We sell toys to discount chains, which reopen our price every year. For children from three years we need a small talking toy robot on wheels: a figure with a head, a face and arms that rolls about, dances and turns on the spot. It speaks, records a short message when the child presses its chest, and repeats it. Its eyes light up, and it answers a touch on the top or sides of its head.

It is used indoors on hard floors and tables. Children will lean on it, pull its arms and force its wheels round by hand, and it must survive all three. It runs on household cells from any shop. An adult changes these with a common screwdriver, a child can't get at them, and no loose fastener may be left in the adult's hand. A cell put in the wrong way round must do no harm.

The carton and the shelf tray exist already and set the outside size. The factory price has to leave room for the cuts that the chains ask for each year.

| Need | Target or limit |
|---|---|
| Volume | 200,000 a year |
| Size over everything | 105 wide, 105 deep, 145 mm high |
| Mass with cells | 330 g at most |
| Supply | 4.5 V nominal |
| Speed on a level floor | 0.15 m/s at least |
| Standing on a slope, facing any way | 8 degrees without tipping |
| Hand pressing down on the head | 70 N |
| Hand pushing back on the face | 50 N |
| Hand pulling down on the end of an arm | 30 N |
| Standards | EN 71-1, EN IEC 62115 |
| Factory price without cells | US$7.00 at most |

# The design

### What a child's hand does to it

I allow 300 g for the toy with its cells. Rolling loads are then tiny, and the hand sizes the structure. The 70 N on the crown acts 2 mm ahead of the wheel axis, so a third support behind it carries nothing. While the toy stands upright, the wheels take it all, with the toy's own 3 N: 73 N, or 37 N each. A forced wheel is the other hard case, because it drives the gears backward.

### Turning on the spot inside 105 mm

Four fixed wheels would all scrub sideways in a turn. Two driven wheels and a follower need less torque, and turn the toy about its own axle. A swivelling castor would flip over at each reversal and kick the toy off its line. I use a fixed roller of hard acetal, 14 mm in diameter, which skids sideways in a turn.

Each wheel gets its own size 130 motor. Placed end to end, two cans with their tails would put each motor's face at least 27.3 mm from the middle. Side by side and head to tail, the faces stand at 13.5 mm. The end-to-end layout would make a 95 mm toy about 123 mm wide, so it loses.

### Keeping it off its face

On 8 degrees, a centre of mass 51 mm high must lie at least 51 × tan 8° = 7.2 mm behind the axle. The cells therefore stand upright behind the gearbox, and the main board and speaker go in the back of the head. The head's front has walls of 1.5 mm where the other shells mostly have 2 mm or more. My estimate is 9 mm behind the axle.

Three AA cells would last longer, but they weigh about 69 g against 34.5 g for AAA. That would bring the toy to some 335 g, over the limit, so I take AAA.

The follower lifts at 9.81 × 9 / 51 = 1.7 m/s². The controller ramps the motors over 0.4 s to 0.2 m/s, which is 0.5 m/s².

When the toy backs into a wall, its hose meets it 59 mm up. There 2.9 × 9 / 59 = 0.44 N already lifts the follower, and the tyres, which then carry the whole toy, can push with 2.9 × 0.8 = 2.3 N. Two skids on the chin grille, 1.5 mm off the floor, therefore catch the toy after 4 degrees, 20 mm ahead of the axle. The more they carry, the less the tyres can push, so the motors can't drive it over them. Its 0.2 m/s can lift it by 2 mm, and going over the skids takes 7 mm. This is to be tested against walls and edges.

### From 8,200 rpm to a walking pace

Four spur stages of module 0.5 (8:28, 9:30, 9:30 and 10:30) give 117:1. At 8,200 rpm the wheel turns at 70 rpm, and a 56 mm tyre rolls at 0.2 m/s. The motor's 0.6 mN m gives 0.6 × 117 × 0.65, or about 45 mN m, at each wheel. Climbing 8 degrees takes 2.9 N × sin 8° × 28 mm / 2 = 6 mN m. The tyre spins at about 1.15 N × 0.8 × 28 mm = 26 mN m.

A clutch between axle and hub protects the teeth. Three acetal fingers press on a ring of notches. Bent 0.8 mm, at the top of a notch, they press with 2.2 N each. With 0.73 for the notches' slope and friction they slip at 3 × 2.2 N × 0.73 × 15.3 mm, or about 75 mN m. The last mesh then sees 75 / 7.5 = 10 N. With a form factor of 0.3, its teeth carry 10 / (3 × 0.5 × 0.3) = 22 MPa, a third of acetal's yield of about 65 MPa. Their fatigue under repeated slipping is to be tested.

The half-axle is headed steel, 3 mm thick, with a 4.5 mm journal in the gear lid. With 37 N at the wheel, the outer bearing takes about 53 N and the inner one 16 N. Just inside the collar the axle sees 16 N × 9.2 mm / 2.65 mm³ = 56 MPa. The outer bearing, 3.2 mm long behind its lead-in, sees 53 / (4.5 × 3.2) = 3.7 MPa.

Here the price decides. Ball bearings and wheel encoders would both work, but at 70 rpm the journal rubs in its plain ABS bore at only 0.02 m/s and 0.1 MPa, and a dance can be timed. The bore's wear is to be tested.

### A head to lean on

On each side of the neck, a lug of each body shell is clamped between the head's shells by one of the lower head screws. The lugs meet in the plane of the 70 N load. Each side carries 35 N on 2.2 × 4 mm of plastic, or 4 MPa. A tab behind, held by two pegs, keeps the head from pitching.

The smoked polycarbonate visor is 2.2 mm thick in its middle and rests on a frame behind it. Taken as a strip 40 mm wide over the 40.6 mm opening, it sees 50 × 40.6 / 4 = 508 N mm on 32 mm³, or 16 MPa. Four hooks hold it without screws.

Each arm is a hollow ABS shell of two bonded halves, since a solid one would be too thick to mould well. Its 8.4 × 6 mm peg is trapped between the body's shells. The 30 N twists the peg with 30 × 17.9 = 540 N mm, about 8 MPa in shear.

### Cells that only an adult can reach

The cells sit in a cartridge that slides up into the body from below. Loose cells against contacts in the body would save a moulding, but the cartridge can be loaded in the hand, and a missing corner lets it in one way only. Lips 1.1 mm high keep a reversed cell's flat end off the 0.7 mm contact dimples. A resettable 0.9 A fuse sits right on the plus contact.

One M2 screw holds the cover. It leaves its insert after 2.3 mm and can drop 2.8 mm, where a web in the cover keeps it. Its waist is 3.9 mm long for this: with 3.6 mm it would clear the insert by only 0.2 mm.

### Voice, touch and the wires between

The chest button swings on a hinge and works a small switch. The switch closes at 0.25 mm, the button's own stops land at 0.4 mm, and the switch would be solid only at 0.6 mm. A microphone in a silicone boot listens through a slot in the belly. A 28 mm speaker sits behind a vent in the back of the head, and copper foils behind crown and ears sense touch.

All wires from the body go up through the neck to the main board. It has seven plugs, no two alike, and four of them take these wires. Loops in the leads let the head's shells be parted by 70 mm for plugging. The ribbed hose on the back is decoration and carries nothing.

### Two hundred thousand sets a year

At this volume steel moulds pay for themselves. Shells, gear cases and cartridge are ABS, coloured in the mass. Gears and clutch are acetal, for low friction and spring, and the tyres are TPE, for grip. Contacts are stamped and axles cold headed. Left and right share one gear case, one lid, one gear train and one wheel, which halves those tools. The shells part at the seam, so that draft runs forward and back; only marks on the sides and crown and the pockets underneath need slides.

### Closing it up

Switch, battery bay and contacts go into the body's rear shell, followed by the finished gearbox and the arms. The body's front, already fitted with its button and chest board, closes over them. The head is wired, tested and closed on the neck. Wheels follow, each held by its clutch, and then cartridge and cover. The 24 tapping screws share one diameter. Caps, arms and trim are bonded, so a worn clutch can't be replaced without breaking a bond.

### Check against the brief

- **Volume:** steel moulds suit 200,000 a year, but that output isn't shown: cavities, cycle times and assembly hours are to be worked out.
- **Size:** met, at 96 × 95 × 130 mm with the wheels' end play, within 105 × 105 × 145 mm.
- **Mass:** 300 g allowed; to be tested by weighing.
- **Supply:** met, 4.5 V from three cells.
- **Speed:** 0.2 m/s worked out; to be tested, also on tired cells.
- **Slope:** 9 to 10 degrees from the estimated centre of mass; to be tested.
- **70, 50 and 30 N:** the sections worked out see at most 8 MPa of shear in ABS, 16 MPa in polycarbonate and 56 MPa in steel, which yield at about 23, 60 and 250 MPa, but the visor's frame, the lugs' roots, the arms' bonds and the skids are to be tested. The 70 N also pitches the toy forward with 70 × 2 = 140 N mm, against 2.9 × 9 = 26 N mm from its weight, so it rocks on to its skids unless the hand steadies it. The hand is then 9 mm ahead of the axis, and the skids hold only until it slants forward by (20 − 9) / 130 = 0.08, or 5 degrees. A child who leans on it could go down with it. Skids further forward wouldn't prevent that: even 29 mm ahead of the axis, where the belly ends, they would hold at best until the hand slants by (29 − 2) / 130 = 0.21, or 12 degrees. The 30 N on an arm takes it over the skids too: once the toy has rocked, it pulls 25 mm ahead of the axis, with 30 × (25 − 20) = 150 N mm about the skids against 2.9 × 27 = 78 N mm from the weight. The 50 N acts 46 mm above the centre of mass and throws the toy on its back, with 50 × 46 = 2,300 N mm against 2.9 × 33 = 95 N mm. The brief asks the toy to survive, so it must also be tested pressed over on to its face and its back: nothing may break or bare the cells.
- **Standards:** to be tested, drops above all.
- **Price:** not costed, so US$7.00 isn't shown; parts, moulding and assembly must be priced before tools are ordered, with room for the yearly cuts. Plain bearings, stock motors, timed moves and shared left and right parts serve it.

Some weak spots stay open. The skids don't hold the toy under a hand that leans forward or pulls an arm down, so it can still fall on its face, and the 50 N on the face throws it on its back. The skids clear the floor by only 1.5 mm, so a rug's edge can stop it. AAA cells shorten play. I have yet to ask the buyer whether such falls and stops are allowed, and how long a set of cells must last. If falls on its face aren't, the toy needs a foot that reaches ahead of its belly. Within 105 mm of depth that can end 40 mm ahead of the axis, and holds at best until the hand slants by (40 − 2) / 130 = 0.29, or 16 degrees. No foot within that depth stops the fall on its back, so the buyer must allow that one.

design.py (build123d, millimetres) builds the pieces and their assembly, and ends with product, the parts list, where each made piece names the folder of its shop programs. Its other words: bodies: what moves as one, the first standing still; joins: how the copies of a body hold; joints: a tree, each at 0 in the pose drawn; stops: copies that meet at the end of a range; couples: gears, screws, belts and cables; followers: pushed along until they touch; rolls: how it runs on the floor; cables: drawn only; order: each copy with the way it comes from, and how far; show: about six seconds of the product at work; along: threaded on before the wire is fixed; yearly: how many are made in a year; spec: the ratings, loads, sizes and flows of such a product; drives: what moves each axis. Part 1 of 3:

FILE: design.py
"""A talking toy robot on two driven wheels and a follower. It faces -x; its left is -y."""
from functools import cache
from math import acos, atan2, cos, degrees, hypot, pi, radians, sin, tan

from build123d import *


# All mouldings
WALL, FRONT_WALL, PACK_WALL = 2, 1.5, 2.5  # of the shells, of the head's light front, and of the pack
DRAFT = 0.7
SEAM = -2  # where the front and rear shells meet
SEAM_GAP = 0.3
LIP, LIP_PLAY = 1.1, 0.15  # the locating lip inside each seam
REBATE = (WALL - LIP_PLAY) / 2
RUNNING, SEATED = 0.15, 0.1  # play on the diameter of what runs, and on each side of what is seated or bonded
PRESS = 0.05  # on a shaft's plain diameter; its knurl, which is 0.15 larger, isn't drawn
LEAD_IN = 0.4  # at the mouth of a seat that has to find its pin

# Tapping screws ST2.2 (ISO 7049) and their bosses
SCREW_D, SCREW_HEAD_D, SCREW_HEAD_H = 2.2, 4.2, 1.8
SHORT_SCREW, SCREW, LONG_SCREW = 6.5, 9.5, 13
PILOT_D, CLEAR_D, BOSS_D = 1.8, 2.4, 4.6
WELL_D, WELL_OUTER_D, WELL_FLOOR = 4.8, 7.2, 1.6

# Head: x, half width, bottom, top, height of the widest line
HEAD_ROWS = [
    (-32, 40.9, 64.9, 129.4, 94.5), (-17, 43.5, 64.5, 129.9, 94.5), (-2, 44, 64.1, 128.7, 92.6), (12, 43.6, 64.5, 126.4, 92.2),
    (25, 42.8, 65.3, 122.6, 91), (35, 40.4, 67.1, 117.8, 90), (41.5, 35.8, 70, 112.7, 89.3), (45.5, 28.5, 74, 106.7, 89),
    (47.3, 19, 79, 100, 89), (48, 8, 85, 93, 89),
]
# A quarter of the crowned outline that head, face and chest button share, as parts of half width and height
QUARTER = [(1, 0), (0.99, 0.27), (0.96, 0.52), (0.89, 0.76), (0.74, 0.91), (0.42, 0.98), (0, 1)]
WINDOW = (38.9, 67.4, 127.2, 94.5)  # half width, bottom, top, widest line
BEZEL_X, BEZEL_LAND, BEZEL_SLOPE = -30.3, 0.7, 0.8
CROWN_SEAM, STEP_Z, STEP_RISE, STEP_R = -17, 113.8, 1.8, 3
EAR_Z, EAR_D, EAR_PROUD = 92, 29, 0.3
CROWN_X, CROWN_D, CROWN_SUNK = -3, 25, 0.2  # the touch pad on top
EAR_ARC_R, EAR_ARC, EAR_DOT, EAR_DOT_D, ETCH = 19, (-35, 12), (14, 102.8), 4.2, 0.4
CHEEK_SLOT, CHEEK_SLOT_SIZE = (-11.5, 71.4), (7, 2.2, 0.5)
HEAD_SCREWS = [(26.5, 76.5), (25, 108)]  # y, z: the lower pair passes the neck's lugs
VENT_Z, VENT_SIZE, VENT_SLOTS, VENT_PITCH, VENT_SLOT = 101, (25, 8, 0.5), 9, 2.5, (1.1, 4.6)
HOSE_PAD = (48.5, 15, 70, 89)  # face, width, bottom, top
NECK_PLAY = 0.4
NECK_TAB, NECK_PEG, NECK_PEG_D = (36.4, 38.1, 11.5, 78), (8.3, 74.5), 3.4  # front, back, half width and top; y, z: they keep the head from pitching

# Face and what lies behind it
FACE_X, FACE_T, FACE_DOME_R, FACE_PLAY = -29.1, 1.1, 900, 0.3
DECK_X, DECK_T = FACE_X + FACE_T, 1.6  # the frame behind the visor
DECK_WINDOWS = [(0, 40.6, 50, 8), (32, 6.4, 30, 3), (-32, 6.4, 30, 3)]  # y, width, height, corner
HOOK_Y, HOOK_W, HOOK_T, HOOK_BARB, CATCH_X = 20, 5, 1.1, 0.6, -19.2
EYE_X, EYE_Y, EYE_Z, EYE_D = -29.9, 24, 96.7, 4
EYE_COLLAR_D, EYE_COLLAR_T, EYE_TUBE_D = 5, 0.8, 6.4
LED_X, LED_D, LED_FLANGE_T, LED_LEADS, LED_PITCH = -22, 3, 1, 4, 2.5
COMB, COMB_SIZE, COMB_SLOT = (-19, -24, 115), (3, 3.6), (1, 4.2)  # the slotted post that takes the pull of the eyes' leads
# The main board stands in the back of the head, which brings the centre of mass far enough back to stand on a slope of 9 degrees.
BOARD_X, BOARD_T = 30, 1.6
BOARD_Z, BOARD_SIZE, BOARD_TOP = 81, (72, 22), (41, 35)
BOARD_HOLE = (29, 5)  # along the board from its lower edge's middle
# JST plugs, no two alike: series, ways and place on the board. What switches lies on the robot's right, what senses on its left
SOCKETS = {"Supply": ("PH", 2, -30, 18), "Switch": ("ZH", 3, -22, 4), "Drive": ("PH", 4, -12.5, 4), "Speaker": ("ZH", 2, -1, 3.5),
           "Chest": ("ZH", 4, 14, 3.5), "Eye": ("PH", 3, 30, 11.5), "Head": ("ZH", 5, 29, 18.5)}
SERIES = {"PH": (2, 3.9, 4.5, 6, 8), "ZH": (1.5, 3, 3.5, 4.5, 5.6)}  # pitch, both ends, depth, height of the socket and with its plug
SPEAKER_X, SPEAKER_Z, SPEAKER_D, SPEAKER_RIM, SPEAKER_H, MAGNET_D = 39, 96.5, 28, 2, 5, 16
SPEAKER_TAGS = [(-2.5, -11, -3.2), (2.5, -11, -3.2)]
CLAMP_Y, CLAMP_W, CLAMP_T, CLAMP_PIP = 19, 7, 1.5, (4, 0.35)  # the pip bows the strap
# A foil lies behind the middle of each touch pad; those of the ears reach across the seam into the head's front
FOIL_SIZE, FOIL_CORNER, FOIL_TAB, FOIL_R, EYELET_D = (24, 16, 0.3), 5, (4, 3.6), 0.8, 1.2
CROWN_FOIL_Z, CROWN_SLOPE, EAR_FOIL = 126.4, 7, (41.5, 93)
FOILS = [Plane((CROWN_X, 0, CROWN_FOIL_Z), (cos(radians(CROWN_SLOPE)), 0, -sin(radians(CROWN_SLOPE))), (-sin(radians(CROWN_SLOPE)), 0, -cos(radians(CROWN_SLOPE)))),
         *(Plane((SEAM, side * EAR_FOIL[0], EAR_FOIL[1]), (cos(radians(DRAFT)), -side * sin(radians(DRAFT)), 0), (-sin(radians(DRAFT)), -side * cos(radians(DRAFT)), 0)) for side in (-1, 1))]

# Body: ribs at even angles round the axle, from the top over the front: (x, z) in the middle, (x, z, y) at the shoulder, y where it runs into the drum
AXLE_Z, DRUM_R, BODY_HALF, NECK_TOP = 28, 25.3, 31.5, 70.5
BODY_RIBS = [
    ((-2, 80), (-2, 80, 21.8), 22.2), ((-12, 76), (-10, 75, 21.4), 22.4), ((-20, 61), (-18, 59.5, 19.5), 24.5), ((-25.5, 48), (-24.2, 47, 19), 27),
    ((-28.8, 38), (-28.4, 37.4, 19), 28), ((-29.4, 28.5), (-29.4, 28, 19), 28), ((-26.8, 19.5), (-27.4, 19.5, 19), 28), ((-21.5, 11.8), (-22.6, 12, 18), 28),
    ((-14.5, 7.6), (-16, 7.2, 17), 28), ((-8.3, 6.3), (-9.2, 5.4, 17), 28), ((-2, 5.9), (-2, 4.9, 17), 28), ((6, 6.3), (6, 5.5, 17), 28),
    ((18, 7), (16, 7, 19), 28), ((32, 9.5), (27, 11.5, 21.5), 27), ((39.5, 20), (35, 21, 22.5), 26), ((41, 34), (39, 34, 22.3), 25.5),
    ((40.5, 52), (40, 51, 21.4), 23.8), ((39.5, 78), (39, 76, 20.8), 22.6), ((28, 80), (27, 80, 21.3), 22.3), ((10, 80), (10, 80, 21.6), 22.2),
]
GRILLE_EDGE = [(0, 17.5), (12, 17.4), (19, 16.4), (22.4, 14.8), (24.5, 12.3), (26.6, 8.4), (28.4, 3), (29.2, -1)]  # y, z
GRILLE_SLOTS, GRILLE_PITCH, GRILLE_SLOT, GRILLE_SLOT_X = 12, 3.3, (7, 1.6), -18.2
GRILLE_LEDGE_Y, GRILLE_TONGUE, GRILLE_TONGUE_SIZE = 23.5, (-21.2, 20.8, 19), (1.3, 2.8)  # it lies on two ledges, and two tongues hook behind the belly
SKID, SKID_SIZE = (-19, 21.5, 1.5), (6, 2.2)  # two blades under the grille catch the toy when it backs into a wall
STRIP_W, STRIP_Z, STRIP_R, STRIP_SUNK = 27, 20.4, 3.5, 0.7
LAP, LAP_T = 1.8, 1.2  # of the strip's flange and the grille's ledges
CREASE, CREASE_SIZE = (24.9, 24.8), (0.7, 5, 0.5)  # y, z; half width, half height, depth
COLLAR_Z, COLLAR_SIZE = 63.6, (14, 1.6, 0.9)  # the scoop under the chin
BUTTON, BUTTON_PLAY, BUTTON_PROUD, BUTTON_EDGE = (13.4, 39.7, 58.8, 49.3), 0.25, 0.6, 0.5
# The button hangs on a hinge behind its upper edge. Pushed in the middle it closes the switch with 2.3 N, and lands on its stops 0.15 later
BUTTON_FLOAT, WING_T, BUTTON_DROP = 0.15, 1.7, 0.2  # room before its wings, their thickness, and room under it for its swing
HINGE_X, HINGE_Z, HINGE_D, HINGE_HALF, CRADLE_Y, CRADLE_W = -15, 61.4, 2, 6, 8.1, 3.8
KEEPER_X, KEEPER_T, KEEPER_SCREW_Z = -9.8, 1.5, 65.2
BUTTON_STOP, BUTTON_STROKE = (8.4, 42.4), 0.4  # y, z; the stroke at the switch
BUTTON_DOT_Z, BUTTON_DOT_PITCH, BUTTON_DOT_D = 43.6, 4, 1.3
ACCENT_Z, ACCENT_SIZE = 48.8, (31.4, 11.5, 3)
LAMP_Z, LAMP_SIZE, LAMP_SEAT_X, LAMP_DEPTH, LAMP_SURROUND = 35.9, (8.4, 2.2), -26.2, 2.6, (0.7, 0.4)
MIC_Z, MIC_PORT, MIC_SEAT_X = 27, (6, 2.2), -25.5  # it listens through the slot in the belly
MIC_D, MIC_H, BOOT_D, BOOT_BORE, DUCT_D, BOOT_SQUEEZE = 6, 2.7, 8, 5.7, 4.8, 0.7
CHEST_X, CHEST_T, CHEST_Z, CHEST_SIZE, CHEST_HOLE = -21, 1.2, 36.5, (22, 29), (8.4, -0.5)  # the chest board
REST_Z, REST_D = 24.6, 2.4  # the posts under its lower edge
PAD_PITCH, PAD_Z = 3.6, 49.2  # its four wire pads
KEY_Z, KEY_SIZE, KEY_BODY_H, KEY_H, KEY_D = 44, 6, 1.8, 3.5, 3  # tactile switch 6 x 6 x 3.5 with a silicone plunger
KEY_CLOSES, KEY_TRAVEL = 0.25, 0.6
BUTTON_SWING = degrees(BUTTON_STROKE / (HINGE_Z - KEY_Z))
BODY_SCREW, NECK_SCREW_Y, LUG_T, LUG_FOOT = (27, 12.6), 15.5, 2, NECK_TOP - 0.05
PACK_X, PACK_HALF, PACK_TOP, PACK_CORNER, PACK_R = 47, 19.2, 52, 11, 4  # the pack on the back
STUB_Y, STUB_D, STUB_BORE, STUB_DEPTH, STUBS = 22.8, 8.2, 4.4, 3.5, [(38.4, 19), (39.4, 27.8), (40.4, 36.6)]  # end and height
PANEL_X, PANEL_TOP, PANEL_R, PANEL_SUNK = 27, 59.5, 6, 0.6
NAPE_Z, NAPE_SIZE, NAPE_PROUD, NAPE_SLOT = 63.6, (20, 7, 2), 0.9, (9, 2.6)  # the pad under the head
SWITCH, SWITCH_SIZE, SWITCH_KNOB, KNOB_H, SWITCH_THROW = (13.6, -10.5, 7.7), (3.9, 8.6, 3.6), 1.5, 2, 2  # slide switch SS12D00G2
SWITCH_WAY = (3.6, 6.6)  # lets the plug of its leads through
DIMPLE, DIMPLE_D = (13.6, 9.5), 4.4

# Arms and hose
ARM_AT, ARM_R, HAND_R, ARM_LENGTH, ARM_SPLAY, ARM_WALL = (-3.2, 27.9, 58.7), 4.9, 5.1, 19.3, 4.5, 1.5
PEG_X, PEG_W, PEG_H, PEG_END, PEG_FLANGE, PEG_COLLAR = -4.6, 8.4, 6, 17.6, (11.4, 2), (10.4, 23)
HOSE_X, HOSE_R, HOSE_Z, HOSE_END = 42.3, 17.7, 59.2, 49.5
HOSE_D, HOSE_RIB_D, HOSE_RIBS, HOSE_RIB_T = 7.6, 9.2, 23, 1
# Each end's flange is pushed through its wall, and a forked clip on the neck behind it keeps it from folding back
HOSE_PLUG_D, HOSE_NECK_D, HOSE_FLANGE_D, HOSE_FLANGE_T, HOSE_NOSE = 6.8, 5, 8.6, 1.5, 2
CLIP_SIZE, CLIP_T, CLIP_THROAT, CLIP_SEATS = (12.6, 9), 1.5, 4.4, (39.9, PACK_X - PACK_WALL)
HOSE_SPAN = (HOSE_R**2 - (HOSE_END - HOSE_X) ** 2) ** 0.5

# Wheels: heights run outward along the axle from the robot's middle
TYRE_R, TYRE_IN, TYRE_OUT, TREAD_RIBS, TREAD_H, TREAD_BAND = AXLE_Z, 32.4, 38.8, 64, 0.5, 1.4
RIM_R, RIM_T, FLANGE_R, FLANGE_T, HUB_D, HUB_TOP = 23.5, 1.5, 24.6, 1.2, 6.6, 39.2
RIM_SEAT, RIM_KEYS, RIM_KEY, TYRE_STRETCH = 36.2, 6, 1.4, 0.25  # the tyre's seat ends here; half-round keys
CAP_R, CAP_TOP, CAP_DOME_R, CAP_WALL, SPIGOT_FOOT, SPIGOT_GAP = 27.3, 47.5, 53.4, 1.8, 35.4, 66
LENS_CHORD, LENS_HALF, LENS_OUTER, LENS_BEVEL, LENS_SUNK = 19.2, 13.6, 23.8, 0.7, 1.2
CAP_SLOT_R, CAP_SLOT = 21.8, (5, 1.3)
WHEEL_TURN = 139
AXLE_D, AXLE_END, AXLE_LENGTH, AXLE_CHAMFER, AXLE_PLAY = 3, 15.8, 28.5, 0.3, 0.2
JOURNAL_D, SHOULDER = 4.5, 33.2  # the axle's thick part runs in the gear lid, and the hub bears on its end
COLLAR, COLLAR_D, COLLAR_T, AXLE_FLOAT = 27.2, 6, 1, 0.2  # inside the lid: it holds the wheel in, and the output gear is pressed up to it
# Three sprung fingers drive each hub by a ring of notches. Bent 0.8 they press with 2.2 N each, and slip at 75 mN m:
# three times what spins the tyre, and little enough for the gears when a child forces the wheel.
CLUTCH_R, CLUTCH_RING, CLUTCH_Z, NOTCHES, NOTCH = 15.3, 2, 39.6, 30, (2.6, 0.6)
FINGERS, FINGER_W, FINGER_T, FINGER_Z, FINGER_PRESS = 3, 4, 1.2, 39.9, 0.2  # drawn unbent, so their noses stand in the hub by their preload
FOLLOWER_X, FOLLOWER_R, FOLLOWER_W, FOLLOWER_RIBS, FOLLOWER_PIN = 41.7, 7, 10, 28, (2, 15)
PIN_HEAD_D, PIN_HEAD_H = 3.4, 0.8

# Gearbox, for each wheel: across, up and outward from the middle of the axle
MODULE, PRESSURE_ANGLE, SHIFT, BACKLASH, ROOT_FLARE, END_PLAY = 0.5, 20, 0.45, 0.05, 0.06, 0.15
STAGES = [(8, 28), (9, 30), (9, 30), (10, 30)]  # pinion and wheel, from the motor on
LAYERS = [(16.2, 18), (18.5, 20.5), (21, 23), (24, 27)]  # the wheels pass each other with room for their end play; the last stays 0.9 clear of the motor's shaft with the wheel pushed in
MOTOR_D, MOTOR_FLATS, MOTOR_LENGTH, MOTOR_BOSS, MOTOR_TAIL = 20.1, 15.1, 25, (6.15, 1.7), (10, 2.3)  # size 130, as FA-130
MOTOR_SHAFT, MOTOR_OVERALL, MOTOR_FLOAT = (2, 9.4), 38, 0.2
MOTOR_PLAY = 0.05  # of its boss in the case, which sets the first mesh's centres
MOTOR_AT, FIRST_ANGLE, THIRD_ANGLE = 8.4, 85, 140
GATE_WELL_AT, GATE_WELL_D, GATE_WELL_DEPTH = 3.4, 2.2, 0.6  # in each compound gear's back: it sinks the gate's vestige below the faces that run
PLATE, PLATE_TOP, CHAMBER_TOP, LID_TOP, CASE_WALL = 13.5, 15, 27.4, 28.8, 1.4
PIN_D, PIN_LENGTH, PIN_PRESS, PIN_PLAY, PIN_FEET = 1.5, 12, 0.01, 0.06, (PLATE, 14.4, 16.7)  # pressed home in the case, and free in the lid; the first stops on the motor
CASE_SCREW, LID_SCREWS, LID_EAR_T, JOURNAL = (4, 17), [(-11.6, 20.2), (0, -13.6)], 2.6, (8, 7.4)
MOTOR_TAG = (1.8, 11.8, 1.65)  # to each side, up, and from the can's end
WIRE_D, WIRE_WAY_X, WIRE_KERB_Z = 0.9, 18.15, 45  # the switch's wires run down between gearbox and bay

# Batteries
CELL_D, CELL_LENGTH, CELL_PITCH = 10.3, 44.3, 11  # AAA, IEC R03
CARTRIDGE_X, CARTRIDGE_Z, CARTRIDGE_SIZE, CARTRIDGE_WALL, KEY_CHAMFER = 21.2, 10, (12.1, 34.8, 52), 1.3, 1.9
CONTACT_T, CONTACT_H, CONTACT_LEG_W, CONTACT_Z, DIVIDER = 0.4, 10, 6, 54, 1.2
BARBS, BARB_LENGTH, BARB_H, BARB_BITE = (-1, 3), 2, 0.35, 0.15  # they bite into each end of the contact's slot
PIP_D, PIP_H, LIP_H = 1.8, 0.7, 1.1  # the contacts' dimples reach a cell's lowest pip (0.8, IEC R03) with 0.4 to spare over the lips, which hold a reversed cell off
RAIL_H, RAIL_W, RAILS = 0.9, 1.1, (7.1, 14.9)  # each terminal lies 0.5 deep between two rails, where no coin or pin can bridge them
TUCK_Z, TUCK, TUCK_WALL = 59, 2.8, 0.9  # the long terminal's end is barbed in a blind pocket, whose walls keep it from the first cell's spring and link
FUSE_D, FUSE_T, FUSE_PITCH, FUSE_WIRE, FUSE_LEADS = 7.4, 3, 5, 0.5, (5.2, 10.5)
COIL_D, COIL_WIRE, COIL_FREE = 4.2, 0.4, 7
BAY_X, BAY_T, BAY_FOOT, BAY_DEPTH, BAY_SCREW_Z = 18.8, 1.4, 17, 8.5, 67
BAY_RAMP, RIB_RAMP = (0.8, 2.5), (2, 6)  # across and along: they lead the cartridge in
CELL_RIB_T, CELL_RIB_PLAY, CELL_RIB_FOOT = 1.1, 0.2, 50  # a rib in the body, above the hose's flange, and one in the cover keep the middle cell in its seat
LEAF_W, LEAF_T, LEAF_R, LEAF_PRESS, LEAF_TAIL, LEAF_EYE, LEAF_TIP = 5.4, 0.3, 0.6, 0.6, 5.5, 3.7, 1.8  # drawn unbent; the cartridge presses it back with 1.5 N
COVER_FOOT, COVER_TOP, COVER_WALL, COVER_R, COVER_SCREW_X, COVER_TAB = 8.2, 23.3, 1.35, 11, 15.2, (6.6, 7.6, 9.7)
# The cover's screw forms its way once through a web in the tab. It leaves its brass insert after 2.3, and can drop 2.8:
# then its thread lies on the web, wholly inside the tab, and the cover slides off with it.
CAPTIVE_D, CAPTIVE_PITCH, CAPTIVE_SCREW, CAPTIVE_HEAD, WAIST, WAIST_D = 2, 0.4, 6, (4, 1.6), 3.9, 1.5
WEB_Z, WEB_T, WEB_HOLE_D, INSERT_D, INSERT_LENGTH = 6, 1.1, 1.65, 3, 3
LEDGE = 1.4

CELL_X = CARTRIDGE_X + CARTRIDGE_WALL + CELL_D / 2 + 0.1
CELL_ROOM = (CARTRIDGE_Z + CARTRIDGE_WALL + CONTACT_T, CARTRIDGE_Z + CARTRIDGE_SIZE[2] - CARTRIDGE_WALL - CONTACT_T)
COIL_LENGTH = CELL_ROOM[1] - CELL_ROOM[0] - CELL_LENGTH - PIP_H
CONTACT_EDGE = CARTRIDGE_SIZE[1] / 2 - 1.1
CELL_RIB_X = CARTRIDGE_X + CARTRIDGE_SIZE[0] + CELL_RIB_PLAY
NOTCH_X = BAY_X - 0.3


# Shapes that the pieces share

def slab(x0, x1, y0, y1, z0, z1):
    return Solid.make_box(x1 - x0, y1 - y0, z1 - z0, Plane((x0, y0, z0)))


def facing(start, end):
    """A plane at start that faces end; its width runs along y if it faces along x, and else along x."""
    way = Vector(end) - Vector(start)
    return Plane(start, (0, 1, 0) if abs(way.X) > 1e-6 else (1, 0, 0), way), way.length


def post(start, end, d, draft=DRAFT):
    """A boss, pin or hole of diameter d at start, which narrows toward end by its draft."""
    plane, length = facing(start, end)
    return Solid.make_cone(d / 2, d / 2 - length * tan(radians(draft)), length, plane) if draft else Solid.make_cylinder(d / 2, length, plane)


def bar(start, end, width, height, r=0, draft=DRAFT):
    """A rib, pad or pocket of that section at start, which narrows toward end by its draft."""
    plane, length = facing(start, end)
    with BuildPart() as rib:
        with BuildSketch(plane):
            if 2 * r >= min(width, height):
                SlotOverall(max(width, height), min(width, height), rotation=90 * (height > width))
            elif r:
                RectangleRounded(width, height, r)
            else:
                Rectangle(width, height)
        extrude(amount=length, taper=draft)
    return rib.part.solid()


def polar(r, angle):
    return Vector(r * cos(radians(angle)), r * sin(radians(angle)))


def both(*shapes):
    return [copy for shape in shapes for copy in (shape, shape.mirror(Plane.XZ))]


def closed(points):
    return Wire([Edge.make_spline(points, periodic=True, parameters=list(range(len(points) + 1)))])


def outline(x, half, z0, z1, mid, grown=0):
    """The points of the crowned outline across x, from the bottom on."""
    upper = QUARTER + [(-u, v) for u, v in QUARTER[-2::-1]]
    ring = [Vector(x, (half + grown) * u, mid + v * (grown + (z1 - mid if v > 0 else mid - z0))) for u, v in upper + [(u, -v) for u, v in upper[-2:0:-1]]]
    return ring[18:] + ring[:18]


def crowned(size, x0, grown0, x1, grown1):
    return Solid.make_loft([closed(outline(x0, *size, grown0)), closed(outline(x1, *size, grown1))], ruled=True)


def even(rows, count):
    """Rows at even steps, on curves that pass through the given ones and never overshoot them."""
    steps = [hypot(b[0] - a[0], b[1] - a[1]) for a, b in zip(rows, rows[1:])]
    rates = [[(v - u) / h for u, v in zip(a, b)] for a, b, h in zip(rows, rows[1:], steps)]
    slopes = [rates[0], *([2 * p * q / (p + q) if p * q > 0 else 0 for p, q in zip(a, b)] for a, b in zip(rates, rates[1:])), rates[-1]]
    out = []
    for i in range(count):
        s, k = i * sum(steps) / (count - 1), 0
        while k < len(steps) - 1 and s > steps[k]:
            s, k = s - steps[k], k + 1
        t, h = s / steps[k], steps[k]
        out.append([(1 + 2 * t) * (1 - t) ** 2 * a + t * (1 - t) ** 2 * h * p + t * t * (3 - 2 * t) * b + t * t * (t - 1) * h * q
                    for a, b, p, q in zip(rows[k], rows[k + 1], slopes[k], slopes[k + 1])])
    return out


def eased(guide):
    """Two points of a smooth curve for each inner corner of a guide polygon."""
    return [p for a, b, c, d in zip(guide, guide[1:], guide[2:], guide[3:]) for p in ((a + b * 4 + c) / 6, (a + b * 23 + c * 23 + d) / 48)]


def lofted(rings, depth, axis):
    """The solid through rings of points, sunk by depth all round, with flat ends across axis."""
    wires = []
    for j, ring in enumerate(rings):
        before, after = rings[max(j - 1, 0)], rings[min(j + 1, len(rings) - 1)]
        sunk = [p - (ring[(i + 1) % len(ring)] - ring[i - 1]).cross(after[i] - before[i]).normalized() * depth for i, p in enumerate(ring)]
        if j in (0, len(rings) - 1):
            level = sum(p.dot(axis) for p in sunk) / len(sunk)
            sunk = [p + axis * (level - p.dot(axis)) for p in sunk]
        wires.append(closed(sunk))
    return Solid.make_loft(wires)


@cache
def head_skin(depth=0):
    return lofted([outline(*row) for row in even(HEAD_ROWS, 22)], depth, Vector(1, 0, 0))


@cache
def body_skin(depth=0):
    ribs, step = [], 2 * pi / len(BODY_RIBS)
    for k, ((x0, z0), (x1, z1, half), root) in enumerate(BODY_RIBS):
        middle, shoulder = Vector(x0, 0, z0), Vector(x1, 0, z1)
        drum = Vector(SEAM, 0, AXLE_Z) + Vector(-sin(k * step), 0, cos(k * step)) * DRUM_R * 3 / (2 + cos(step))
        crest = middle * 0.85 + shoulder * 0.15
        guide = [(crest, -0.6 * half), (middle, 0), (crest, 0.6 * half), (shoulder, half), (drum * 0.7 + shoulder * 0.3, (half + root) / 2), (drum, root),
                 *((drum, BODY_HALF + beyond) for beyond in (-1, 2, 5, 8))]
        right = eased([p + Vector(0, y, 0) for p, y in guide])[:-1]
        ribs.append(right[::-1] + [Vector(p.X, -p.Y, p.Z) for p in right[1:]])
    return lofted([eased([*ring[-2:], *ring, ring[0]]) for ring in zip(*ribs)], depth, Vector(0, 1, 0))


def body_bounds(start, end, depth=0, top=NECK_TOP):
    """The body's drafted side faces and top edge, from start toward end along x."""
    return bar((start, 0, 0), (end, 0, 0), 2 * (BODY_HALF - depth), 2 * top)


def sunk(skin, tool, shift):
    """What a tool takes from a skin, down to where the shifted skin lies."""
    return tool - skin.moved(Location(shift))


def raised(skin, tool, shift):
    return tool & skin.moved(Location(shift))


def pilot(start, end):
    return post(start, end, PILOT_D, 0.55)


# Head

def behind_seam(ahead=0):
    """All that lies behind the head's stepped seam, and so far ahead of it."""
    with BuildPart() as side:
        with BuildSketch(Plane.XZ) as step:
            Polygon((SEAM - ahead, 20), (90, 20), (90, 170), (CROWN_SEAM - ahead, 170), (CROWN_SEAM - ahead, STEP_Z + STEP_RISE - ahead), (SEAM - ahead, STEP_Z - ahead), align=None)
            corners = step.vertices().filter_by_position(Axis.Y, 100, 130).sort_by(Axis.X)
            fillet(corners[0], STEP_R + ahead)
            fillet(step.vertices().filter_by_position(Axis.Y, 100, 130).sort_by(Axis.X)[-1], STEP_R - ahead)
        extrude(amount=90, both=True)
    return side.part


@cache
def head_outside():
    with BuildPart() as head:
        add(head_skin())
        for side in (-1, 1):
            add(raised(head_skin(), post((SEAM, side * 30, EAR_Z), (SEAM, side * 50, EAR_Z), EAR_D, 0), (0, side * EAR_PROUD, 0)))
    return head.part


@cache
def neck_opening(grown=0):
    level = HEAD_ROWS[1][2]
    return Solid.extrude((body_skin(-NECK_PLAY - grown) & slab(-50, 60, -40, 40, level, 90)).faces().sort_by(Axis.Z)[0].moved(Location((0, 0, -4))), (0, 0, 14))


def hook_planes():
    """Where each hook of the visor runs: x points outward from the catch's edge, z to the rear."""
    edge = closed(outline(0, *WINDOW, -FACE_PLAY)).edge()
    places = [p for side in (-1, 1) for p in edge.intersect(Plane.XZ.offset(side * HOOK_Y))]
    return [Plane(Vector(p), edge.tangent_at(Vector(p)).cross(Vector(1, 0, 0)), (1, 0, 0)) for p in places]


def screw_well(y, z, start, grown=0):
    return post((start + WELL_FLOOR - grown, y, z), (60, y, z), WELL_D + 2 * grown, -0.55)


HEAD_JOINTS = [(*HEAD_SCREWS[0], SEAM - LUG_T, SEAM + LUG_T), (*HEAD_SCREWS[1], SEAM, SEAM)]  # y, z, end of the boss, start of the well


def cheek_slot(side, grown=0):
    (x, z), (length, width, _) = CHEEK_SLOT, CHEEK_SLOT_SIZE
    return bar((x, side * 34, z), (x, side * 70, z), length + 2 * grown, width + 2 * grown, width + grown, 0)


def make_head_front():
    deck_back = DECK_X + DECK_T
    with BuildPart() as shell:
        add(head_outside())
        add(behind_seam(SEAM_GAP), mode=Mode.SUBTRACT)
        add(head_skin(REBATE) & behind_seam(LIP + 0.2), mode=Mode.SUBTRACT)
        add(head_skin(FRONT_WALL) & slab(deck_back, 10, -50, 50, 50, 140), mode=Mode.SUBTRACT)
        # Chamfered bezel, and the pocket for the visor
        add(slab(-40, BEZEL_X + 6, -50, 50, 50, 140) - crowned(WINDOW, BEZEL_X, BEZEL_LAND, BEZEL_X + 7, BEZEL_LAND + 7 * BEZEL_SLOPE), mode=Mode.SUBTRACT)
        add(crowned(WINDOW, BEZEL_X - 1, 0.02, DECK_X, -0.08), mode=Mode.SUBTRACT)
        add([bar((deck_back, y, EYE_Z), (DECK_X, y, EYE_Z), *size) for y, *size in DECK_WINDOWS], mode=Mode.SUBTRACT)
        # Catches for the visor's hooks
        add([head_skin(WALL / 2) & (plane * bar((1.5, 0, deck_back - 0.5), (1.5, 0, CATCH_X - SEATED), 4, HOOK_W + 3)) for plane in hook_planes()])
        add([plane * bar((-1.05, 0, CATCH_X + 0.1), (-1.05, 0, DECK_X - 0.1), 2.2, HOOK_W + 0.8) for plane in hook_planes()], mode=Mode.SUBTRACT)
        # Bosses for the rear shell
        for y, z, end, _ in HEAD_JOINTS:
            add(both(post((end, y, z), (deck_back - 0.5, y, z), BOSS_D, -DRAFT)))
            add(both(pilot((end, y, z), (end - 10, y, z)), post((DECK_X, y, z), (end - 11.2, y, z), 2.6)), mode=Mode.SUBTRACT)
        # A tube for each LED, and a seat for its lens's collar
        add(both(post((deck_back, EYE_Y, EYE_Z), (LED_X, EYE_Y, EYE_Z), EYE_TUBE_D)))
        add(both(post((DECK_X, EYE_Y, EYE_Z), (DECK_X + EYE_COLLAR_T + SEATED, EYE_Y, EYE_Z), EYE_COLLAR_D + 2 * SEATED, 0),
                 post((LED_X, EYE_Y, EYE_Z), (DECK_X, EYE_Y, EYE_Z), LED_D + 2 * SEATED, 0.55)), mode=Mode.SUBTRACT)
        (x, y, z), (slot_w, slot_depth) = COMB, COMB_SLOT
        add(bar(COMB, (deck_back - 0.5, y, z), *COMB_SIZE, 0, -DRAFT) - bar(COMB, (x - slot_depth, y, z), 6, slot_w + 0.1))
        # A small slot in each cheek
        add([sunk(head_skin(), cheek_slot(side), (0, -side * CHEEK_SLOT_SIZE[2], 0)) for side in (-1, 1)], mode=Mode.SUBTRACT)
        add(neck_opening(), mode=Mode.SUBTRACT)
    return shell.part


def vent_slots():
    return [bar((52, y, VENT_Z), (41, y, VENT_Z), *VENT_SLOT, 1, 0) for y in ((k - (VENT_SLOTS - 1) / 2) * VENT_PITCH for k in range(VENT_SLOTS))]


def hose_pad_room(grown=0):
    face, width, bottom, _ = HOSE_PAD
    return bar((38, 0, bottom + 6), (face - WALL + grown, 0, bottom + 6), width - 3.6 + 2 * grown, 8.6 + 2 * grown, 2 + grown)


def make_head_rear():
    face, width, bottom, top = HOSE_PAD
    socket_z, board_y, board_z = HOSE_Z + HOSE_SPAN, BOARD_HOLE[0], BOARD_Z + BOARD_HOLE[1]
    with BuildPart() as shell:
        add(head_outside() & behind_seam())
        add(head_skin(REBATE + LIP_PLAY) & behind_seam(LIP))
        # The hose's pad and socket
        add(bar((41, 0, (bottom + top) / 2), (face, 0, (bottom + top) / 2), width, top - bottom, 4, 3))
        add(post((face - 1, 0, socket_z), (HOSE_END, 0, socket_z), 10.4, 5))
        add([head_skin(WALL), hose_pad_room()], mode=Mode.SUBTRACT)
        add(post((HOSE_END, 0, socket_z), (40, 0, socket_z), HOSE_PLUG_D), mode=Mode.SUBTRACT)
        # Screw wells, bosses for speaker and main board, the speaker's seat and flat lands for the touch foils
        inside = [post((start, y, z), (50, y, z), WELL_OUTER_D, -0.55) for y, z, _, start in HEAD_JOINTS]
        inside.append(post((SPEAKER_X - SPEAKER_H, CLAMP_Y, SPEAKER_Z), (50, CLAMP_Y, SPEAKER_Z), BOSS_D, -DRAFT))
        inside.append(post((BOARD_X, board_y, board_z), (50, board_y, board_z), BOSS_D, -DRAFT))
        seat = post((SPEAKER_X - 1.5, 0, SPEAKER_Z), (50, 0, SPEAKER_Z), SPEAKER_D + 2.2, -DRAFT)
        seat -= [post((SPEAKER_X - 1.5, 0, SPEAKER_Z), (SPEAKER_X, 0, SPEAKER_Z), SPEAKER_D + 0.2, 0), post((SPEAKER_X, 0, SPEAKER_Z), (50, 0, SPEAKER_Z), SPEAKER_D - 2)]
        half, across = FOIL_SIZE[0] / 2 + 0.5, FOIL_SIZE[1] + 1
        lands = [(plane * bar((-half, 0, -2), (28, 0, -2), across, 4, 0, 0)) & behind_seam() for plane in FOILS]
        for feature in [*both(*inside), seat, *lands]:
            add(feature & head_skin(WALL / 2))
        add([plane * bar((-half - 5, 0, 1), (half + FOIL_TAB[0], 0, 1), across, 2, 0, 0) for plane in FOILS], mode=Mode.SUBTRACT)
        for y, z, _, start in HEAD_JOINTS:
            add(both(screw_well(y, z, start), post((start, y, z), (start + WELL_FLOOR, y, z), CLEAR_D, 0)), mode=Mode.SUBTRACT)
        add(both(pilot((SPEAKER_X - SPEAKER_H, CLAMP_Y, SPEAKER_Z), (SPEAKER_X + 4, CLAMP_Y, SPEAKER_Z)), pilot((BOARD_X, board_y, board_z), (BOARD_X + 11, board_y, board_z))), mode=Mode.SUBTRACT)
        # The speaker's vent, and the arrow over it
        add(sunk(head_skin(), bar((52, 0, VENT_Z), (42, 0, VENT_Z), *VENT_SIZE[:2], VENT_SIZE[1], 0), (-VENT_SIZE[2], 0, 0)), mode=Mode.SUBTRACT)
        add(vent_slots(), mode=Mode.SUBTRACT)
        with BuildSketch(Plane.YZ.offset(38)) as arrow:
            with Locations((0, VENT_Z + 9.5)):
                RegularPolygon(3, 3, rotation=90)
        add(sunk(head_skin(), extrude(arrow.sketch, 10, mode=Mode.PRIVATE), (-0.4, 0, 0)), mode=Mode.SUBTRACT)
        # The crown's touch pad, and an arc and a dimple behind each ear
        add(sunk(head_skin(), post((CROWN_X, 0, 124), (CROWN_X, 0, 135), CROWN_D, 0), (0, 0, -CROWN_SUNK)), mode=Mode.SUBTRACT)
        with BuildSketch(Plane.XZ.offset(35)) as marks:
            with Locations((SEAM, EAR_Z)):
                SlotArc(Edge.make_circle(EAR_ARC_R, Plane.XY, *EAR_ARC), 0.5)
            with Locations(EAR_DOT):
                Circle(EAR_DOT_D / 2)
        add(both(*sunk(head_skin(), extrude(marks.sketch, 12, mode=Mode.PRIVATE), (0, ETCH, 0)).solids()), mode=Mode.SUBTRACT)
        add(neck_opening(), mode=Mode.SUBTRACT)
        # Pegs for the neck's tab, and two ribs for the hose's clip to bear on
        rib_y, wall = CLIP_SIZE[0] / 2 - 0.3, head_skin(WALL / 2) + hose_pad_room(WALL / 2)
        for feature in both(post((NECK_TAB[0] - 0.5, *NECK_PEG), (50, *NECK_PEG), NECK_PEG_D, -DRAFT), bar((CLIP_SEATS[0], rib_y, socket_z), (50, rib_y, socket_z), 2.2, 7, 0, -DRAFT)):
            add(feature & wall)
    return shell.part


def make_visor():
    half, z0, z1, mid = WINDOW
    with BuildPart() as visor:
        add(crowned(WINDOW, FACE_X - 3, -FACE_PLAY - 0.08, DECK_X, -FACE_PLAY))
        with Locations((FACE_X - 1.1 + FACE_DOME_R, 0, (z0 + z1) / 2)):
            Sphere(FACE_DOME_R, mode=Mode.INTERSECT)
        for plane in hook_planes():
            with BuildSketch(Plane(plane.origin, plane.x_dir, -plane.y_dir)):
                Polygon((-HOOK_T - 0.3, DECK_X - 0.5), (-0.2, DECK_X - 0.5), (-0.05, CATCH_X), (HOOK_BARB - 0.05, CATCH_X), (HOOK_BARB - 0.05, CATCH_X + 0.4),
                        (-0.3, CATCH_X + 2.2), (-HOOK_T, CATCH_X + 2.2), align=None)
            blade = extrude(amount=HOOK_W, both=True, mode=Mode.PRIVATE)
            add(blade & (plane * bar((0, 0, DECK_X - 1), (0, 0, CATCH_X + 3), 6, HOOK_W)))
        add(both(post((EYE_X - 1, EYE_Y, EYE_Z), (DECK_X, EYE_Y, EYE_Z), EYE_D + 2 * SEATED, 0)), mode=Mode.SUBTRACT)
    return visor.part


def make_eye_lens():
    with BuildPart() as lens:
        Cylinder(EYE_D / 2, DECK_X - EYE_X, align=(Align.CENTER, Align.CENTER, Align.MIN))
        with BuildSketch(Plane.XY.offset(DECK_X - EYE_X)):  # the collar that the visor traps
            Circle(EYE_COLLAR_D / 2)
        extrude(amount=EYE_COLLAR_T)
    return lens.part


def make_main_board():
    with BuildPart() as board:
        with BuildSketch() as shape:
            Rectangle(*BOARD_SIZE, align=(Align.CENTER, Align.MIN))
            Rectangle(*BOARD_TOP, align=(Align.CENTER, Align.MIN))
            fillet(shape.vertices(), 1)
            with Locations(BOARD_HOLE, (-BOARD_HOLE[0], BOARD_HOLE[1])):
                Circle(CLEAR_D / 2, mode=Mode.SUBTRACT)
        extrude(amount=BOARD_T)
    return board.part


def make_speaker_clamp():
    with BuildPart() as clamp:
        with BuildSketch():
            SlotOverall(2 * CLAMP_Y + CLAMP_W, CLAMP_W)
        extrude(amount=CLAMP_T, taper=2)
        with GridLocations(2 * CLAMP_Y, 0, 2, 1):
            Hole(CLEAR_D / 2)
        add(post((0, 0, 0), (0, 0, -CLAMP_PIP[1]), CLAMP_PIP[0], 30))
    return clamp.part


def make_touch_foil():
    length, width, thickness = FOIL_SIZE
    with BuildPart() as foil:
        with BuildSketch() as shape:
            RectangleRounded(length, width, FOIL_CORNER)
            with Locations((length / 2, 0)):
                Rectangle(*FOIL_TAB, align=(Align.MIN, Align.CENTER))
            fillet(shape.vertices().filter_by(lambda v: abs(v.Y) < FOIL_TAB[1] / 2 + 0.1), FOIL_R)
            with Locations((length / 2 + FOIL_TAB[0] / 2, 0)):
                Circle(EYELET_D / 2, mode=Mode.SUBTRACT)
        extrude(amount=thickness)
    return foil.part


# Body

@cache
def body_front_wall():
    """The whole front half with its lip: the front shell and the chin grille are cut from it."""
    with BuildPart() as half:
        add(body_skin() & body_bounds(SEAM, -40))
        add(body_skin(REBATE + LIP_PLAY) & slab(SEAM - 1, SEAM + LIP, REBATE + LIP_PLAY - BODY_HALF, BODY_HALF - REBATE - LIP_PLAY, 0, NECK_TOP - 0.3))
        add(body_skin(WALL) & body_bounds(SEAM + LIP + 1, -40, WALL, 90), mode=Mode.SUBTRACT)
    return half.part


@cache
def grille_zone(grown=0):
    """The arch that the grille fills; it narrows toward the rear by its draft."""
    with BuildPart() as zone:
        for x in (-35, 5):
            more = 1 + (grown - (x - GRILLE_SLOT_X) * tan(radians(DRAFT))) / GRILLE_EDGE[0][1]
            with BuildSketch(Plane.YZ.offset(x)):
                with BuildLine():
                    edge = Spline(*((y * more, z * more) for y, z in [*((-y, z) for y, z in GRILLE_EDGE[:0:-1]), *GRILLE_EDGE]))
                    Line(edge @ 1, edge @ 0)
                make_face()
        loft(ruled=True)
    return zone.part


def strip_zone(grown=0):
    return bar((-32, 0, STRIP_Z - 4), (-15, 0, STRIP_Z - 4), STRIP_W + 2 * grown, 8 + 2 * grown, STRIP_R + grown, 0)


def body_notches(end):
    """Where the gearbox's journals and the arms' pegs pass the seam, toward end along x."""
    way, out = (1 if end > SEAM else -1), []
    for x, z, width, height, y in [(0, AXLE_Z, *JOURNAL, BODY_HALF - 1), (PEG_X, ARM_AT[2], PEG_W, PEG_H, 22)]:
        width, height = width + SEATED, height + SEATED
        depth = way * width / 2 + x - (SEAM - way * 2)
        out += both(bar((SEAM - way * 2, y, z), (x + way * width / 2, y, z), 7, height + 2 * abs(depth) * tan(radians(DRAFT))))
    return out


def neck_lug(way):
    """The lug on one shell's neck that the head's screws and the upper body screws pass."""
    (y, z), foot = HEAD_SCREWS[0], LUG_FOOT
    with BuildPart() as lug:
        with BuildSketch(Plane.YZ.offset(SEAM)):
            with Locations(((y + NECK_SCREW_Y) / 2, (foot + z + 3.5) / 2)):
                RectangleRounded(y - NECK_SCREW_Y + 7, z + 3.5 - foot, 2.5)
        extrude(amount=way * LUG_T)
        reach = 14 if way > 0 else 7.5
        with BuildSketch(Plane.XZ):
            Polygon((SEAM + way, foot), (SEAM + way * reach, foot - 0.3), (SEAM + way * reach, NECK_TOP + 0.5), (SEAM + way, z + 3), align=None)
        add(extrude(amount=30, both=True, mode=Mode.PRIVATE) & bar((SEAM, 20.75, z), (SEAM + way * reach, 20.75, z), 1.6, 20))
        add(post((SEAM, y, z), (SEAM + way * LUG_T, y, z), CLEAR_D, 0), mode=Mode.SUBTRACT)
    return lug.part


@cache
def button_window():
    half, bottom, top, middle = BUTTON
    return crowned((half, bottom - BUTTON_DROP, top, middle), -32, BUTTON_PLAY - 0.15, -14, BUTTON_PLAY + 0.1)


def hinge_slot():
    """The bed of the button's trunnions, open to the rear."""
    d, reach = HINGE_D + RUNNING, CRADLE_Y + CRADLE_W
    return post((HINGE_X, -reach, HINGE_Z), (HINGE_X, reach, HINGE_Z), d, 0) + slab(HINGE_X, KEEPER_X, -reach, reach, HINGE_Z - d / 2, HINGE_Z + d / 2)


def grille_ledge():
    """A shelf inside the belly's lower corner, which the grille's edge is bonded on."""
    corner = slab(-30, SEAM - 1, GRILLE_LEDGE_Y, BODY_HALF - WALL / 2, 0, BODY_SCREW[1] + 1.5)
    return (corner & body_skin(WALL / 2)) - body_skin(WALL).moved(Location((LAP_T, 0, LAP_T)))


def make_body_front():
    neck_z, (screw_y, screw_z) = HEAD_SCREWS[0][1], BODY_SCREW
    with BuildPart() as shell:
        add(body_front_wall())
        # A raised accent on each side of the button's window
        accents = bar((-32, 0, ACCENT_Z), (-15, 0, ACCENT_Z), *ACCENT_SIZE, 0)
        add(raised(body_skin(), accents, (-BUTTON_PROUD, 0, 0)) - body_skin(WALL / 2))
        add(button_window(), mode=Mode.SUBTRACT)
        # Creases on the belly, and the scoop under the chin
        for places, (across, high, depth) in [([CREASE, (-CREASE[0], CREASE[1])], CREASE_SIZE), ([(0, COLLAR_Z)], COLLAR_SIZE)]:
            with BuildSketch(Plane.YZ.offset(-32)) as marks:
                with Locations(*places):
                    Ellipse(across, high)
            add(sunk(body_skin(), extrude(marks.sketch, 20, mode=Mode.PRIVATE), (depth, 0, 0)), mode=Mode.SUBTRACT)
        # The sunk surround of the lamp
        rim, depth = LAMP_SURROUND
        add(sunk(body_skin(), bar((-32, 0, LAMP_Z), (-24, 0, LAMP_Z), *(size + 2 * rim for size in LAMP_SIZE), 2, 0), (depth, 0, 0)), mode=Mode.SUBTRACT)
        # Seats for the lamp lens and the microphone, bosses and rests for the chest board, cradles and bosses for the button's hinge, bosses for the rear shell
        y, z = CHEST_HOLE[0], CHEST_Z + CHEST_HOLE[1]
        inside = [bar((-30, 0, LAMP_Z), (LAMP_SEAT_X, 0, LAMP_Z), LAMP_SIZE[0] + 6, LAMP_SIZE[1] + 2.6, 1), bar((-30, 0, MIC_Z), (MIC_SEAT_X, 0, MIC_Z), BOOT_D + 1, BOOT_D, 1),
                  *both(bar((HINGE_X + HINGE_D, CRADLE_Y, HINGE_Z + 0.2), (-22, CRADLE_Y, HINGE_Z + 0.2), CRADLE_W, HINGE_D + 2.8, 0, -DRAFT),
                        post((KEEPER_X, CRADLE_Y, KEEPER_SCREW_Z), (-22, CRADLE_Y, KEEPER_SCREW_Z), BOSS_D, -DRAFT)),
                  *both(post((CHEST_X, y, z), (-30, y, z), BOSS_D, -DRAFT), post((CHEST_X, y, REST_Z), (-30, y, REST_Z), REST_D, -DRAFT)),
                  *both(bar((SEAM, screw_y + 3, screw_z), (-30, screw_y + 3, screw_z), BOSS_D + 6, BOSS_D, BOSS_D, -DRAFT) & body_bounds(SEAM, -40, WALL / 2))]
        for feature in inside:
            add(feature & body_skin(WALL / 2))
        add(both(grille_ledge()))
        add([hinge_slot(), *both(pilot((KEEPER_X, CRADLE_Y, KEEPER_SCREW_Z), (KEEPER_X - 5.6, CRADLE_Y, KEEPER_SCREW_Z)))], mode=Mode.SUBTRACT)
        add(both(neck_lug(-1), post((SEAM - LUG_T, NECK_SCREW_Y, neck_z), (SEAM - 9, NECK_SCREW_Y, neck_z), BOSS_D + 0.2)))
        add(both(pilot((CHEST_X, y, z), (CHEST_X - 5.85, y, z)), pilot((SEAM, screw_y, screw_z), (SEAM - 13, screw_y, screw_z)), pilot((SEAM, NECK_SCREW_Y, neck_z), (SEAM - 9, NECK_SCREW_Y, neck_z)),
                 post((SEAM, screw_y, screw_z), (SEAM + 3, screw_y, screw_z), WELL_OUTER_D + 0.6, 0)), mode=Mode.SUBTRACT)
        add(bar((-32, 0, LAMP_Z), (-24, 0, LAMP_Z), *(size + 2 * SEATED for size in LAMP_SIZE), 2, 0), mode=Mode.SUBTRACT)
        add(bar((-32, 0, MIC_Z), (-24, 0, MIC_Z), *MIC_PORT, 0.8, 0), mode=Mode.SUBTRACT)
        add([*body_notches(-40), grille_zone() - body_skin(WALL + SEATED)], mode=Mode.SUBTRACT)
        add(strip_zone(), mode=Mode.SUBTRACT)
    return shell.part

def grille_slots():
    length, width = GRILLE_SLOT
    places = [(k - (GRILLE_SLOTS - 1) / 2) * GRILLE_PITCH for k in range(GRILLE_SLOTS)]
    return [bar((GRILLE_SLOT_X - (y / 22) ** 2, y, 0), (GRILLE_SLOT_X - (y / 22) ** 2, y, 17), length - (y / 16) ** 4, width, width, 0) for y in places]


def make_chin_grille():
    """Its tongues behind the belly and its lip inside the rear shell trap it."""
    x, y, _ = GRILLE_TONGUE
    with BuildPart() as grille:
        add(body_front_wall() & grille_zone(-SEATED))
        add(both(bar(GRILLE_TONGUE, (x, y, 10), *GRILLE_TONGUE_SIZE, 0, -DRAFT) & body_skin(WALL / 2)))
        add(both(bar(SKID, (SKID[0], SKID[1], 16), *SKID_SIZE, SKID_SIZE[1], -DRAFT) - body_skin(WALL / 2)))
        add(grille_slots(), mode=Mode.SUBTRACT)
    return grille.part


def make_accent_strip():
    """It goes in from behind: its flange laps on the shell above and beside it, and on the grille below."""
    flange = bar((-32, 0, STRIP_Z - 1.5), (-15, 0, STRIP_Z - 1.5), STRIP_W + 2 * LAP, 3 + 2 * LAP, LAP, 0)
    with BuildPart() as strip:
        add(raised(body_skin(), strip_zone(-SEATED), (STRIP_SUNK, 0, 0)))
        add(grille_zone(), mode=Mode.SUBTRACT)
        add(raised(body_skin(WALL), flange, (SEATED, 0, 0)))
        add(body_skin(WALL).moved(Location((SEATED + LAP_T, 0, 0))), mode=Mode.SUBTRACT)
    return strip.part


def make_chest_button():
    (stop_y, stop_z), top, reach = BUTTON_STOP, BUTTON[2], CRADLE_Y + CRADLE_W / 2
    outside, hollow = crowned(BUTTON, -32, -0.2, -14, 0.05), crowned(BUTTON, -32, -1.5, -14, -1.25)
    with BuildPart() as button:
        add(raised(body_skin(), outside, (-BUTTON_PROUD, 0, 0)))
        fillet(button.faces().sort_by(Axis.X)[0].edges(), BUTTON_EDGE)
        # Two wings behind the window keep it in
        add(raised(body_skin(WALL), bar((-32, 0, BUTTON[3]), (-14, 0, BUTTON[3]), 2 * BUTTON[0] + 3.6, 12, 1, 0), (BUTTON_FLOAT, 0, 0)))
        add(body_skin(WALL).moved(Location((BUTTON_FLOAT + WING_T, 0, 0))), mode=Mode.SUBTRACT)
        add(raised(body_skin(), hollow, (1.3, 0, 0)), mode=Mode.SUBTRACT)
        # A plunger on the switch, and two stops that land on the board before the switch is solid
        gap = radians(BUTTON_SWING) * (HINGE_Z - stop_z)
        feet = [post((CHEST_X - KEY_H, 0, KEY_Z), (-30, 0, KEY_Z), KEY_D, -DRAFT), *both(post((CHEST_X - gap, stop_y, stop_z), (-30, stop_y, stop_z), 2.2, -DRAFT))]
        add([foot & body_skin() for foot in feet])
        # The hinge's tongue and trunnions
        front, back = HINGE_X - HINGE_D / 2, HINGE_X + HINGE_D / 2
        add([(outside - hollow) & slab(front - 2.5, back, -HINGE_HALF, HINGE_HALF, BUTTON[3], HINGE_Z), slab(front, back, -HINGE_HALF, HINGE_HALF, top - 1, HINGE_Z),
             post((HINGE_X, -reach, HINGE_Z), (HINGE_X, reach, HINGE_Z), HINGE_D, 0)])
        add([sunk(body_skin(), post((-32, k * BUTTON_DOT_PITCH, BUTTON_DOT_Z), (-24, k * BUTTON_DOT_PITCH, BUTTON_DOT_Z), BUTTON_DOT_D, 0), (-0.05, 0, 0)) for k in (-1, 0, 1)], mode=Mode.SUBTRACT)
    return button.part


def make_button_keeper():
    """A plate about its screws' line, whose two prongs close the cradles of the button's hinge."""
    below, prong = HINGE_Z - KEEPER_SCREW_Z, KEEPER_X - HINGE_X - (HINGE_D + RUNNING) / 2
    with BuildPart() as keeper:
        with BuildSketch():
            with Locations((0, -1.2)):
                RectangleRounded(2 * CRADLE_Y + 6, 8.4, 1.5)
        extrude(amount=KEEPER_T, taper=2)
        with GridLocations(2 * CRADLE_Y, 0, 2, 1):
            Hole(CLEAR_D / 2)
        add([bar((x, below, 0), (x, below, -prong), CRADLE_W - 0.4, HINGE_D - 0.2) for x in (-CRADLE_Y, CRADLE_Y)])
    return keeper.part


def make_lamp_lens():
    """Along z from the chest's surface inward."""
    length, width = LAMP_SIZE
    with BuildPart() as lens:
        with BuildSketch():
            SlotOverall(length, width)
        extrude(amount=LAMP_DEPTH)
        with BuildSketch(Plane.XY.offset(LAMP_DEPTH)):  # flange
            RectangleRounded(length + 3, width + 0.2, 0.5)
        extrude(amount=1.1)
        add(bar((0, 0, LAMP_DEPTH), (0, 0, LAMP_DEPTH + 3.4), 5, width, width, 3))  # light pipe
    return lens.part


def make_microphone_boot():
    depth = CHEST_X - MIC_SEAT_X + BOOT_SQUEEZE
    with BuildPart() as boot:
        Cylinder(BOOT_D / 2, depth, align=(Align.CENTER, Align.CENTER, Align.MIN))
        Cylinder(BOOT_BORE / 2, MIC_H, align=(Align.CENTER, Align.CENTER, Align.MIN), mode=Mode.SUBTRACT)
        Hole(DUCT_D / 2)
    return boot.part


def make_chest_board():
    with BuildPart() as board:
        with BuildSketch():
            RectangleRounded(*CHEST_SIZE, 1)
            with Locations(CHEST_HOLE, (-CHEST_HOLE[0], CHEST_HOLE[1])):
                Circle(CLEAR_D / 2, mode=Mode.SUBTRACT)
        extrude(amount=CHEST_T)
    return board.part


def pack(depth=0):
    """The pack on the back, sunk by depth."""
    with BuildPart() as box:
        add(bar((30, 0, PACK_TOP / 2), (PACK_X - depth, 0, PACK_TOP / 2), 2 * (PACK_HALF + 0.2 - depth), PACK_TOP - 2 * depth, PACK_CORNER - depth))
        fillet(box.faces().sort_by(Axis.X)[-1].edges(), PACK_R - depth)
    return box.part


def cover_notch():
    """The opening for the cover, with the slots that its ledges slide in."""
    top = COVER_TOP + 0.1
    return (bar((NOTCH_X, 0, 0), (90, 0, 0), 2 * PACK_HALF + 0.3, 2 * top, 0, -0.55)
            + bar((26, 0, top - LEDGE / 2 - 0.1), (90, 0, top - LEDGE / 2 - 0.1), 2 * (PACK_HALF + LEDGE) + 0.3, LEDGE, 0, -0.55))


def stub_bores():
    return [post((end, STUB_Y, z), (end - STUB_DEPTH, STUB_Y, z), STUB_BORE) for end, z in STUBS]


def stub_hollows(grown=0):
    return [post((end - STUB_DEPTH - 1.8 + grown, STUB_Y, z), (10, STUB_Y, z), STUB_BORE + 2 * grown, -0.55) for end, z in STUBS]


def underside_pockets():
    """For the switch and its leads, the cover's tab and its screw's insert, and a dimple."""
    (x, y, z), (depth, length, height), (tab_w, _, tab_top) = SWITCH, SWITCH_SIZE, COVER_TAB
    return [bar((x, y, z + height), (x, y, 3), depth + SEATED, length + SEATED, 0, -0.55), bar((x, y, z + height), (x, y, z + height + 1.5), *SWITCH_WAY, 0, 0),
            bar((COVER_SCREW_X + 4, 0, 3), (COVER_SCREW_X + 4, 0, tab_top), tab_w + 8.5, tab_w + 0.5, tab_w),
            post((COVER_SCREW_X, 0, tab_top), (COVER_SCREW_X, 0, tab_top + INSERT_LENGTH + 1), INSERT_D, 0), post((*DIMPLE, 3), (*DIMPLE, 7.3), DIMPLE_D)]
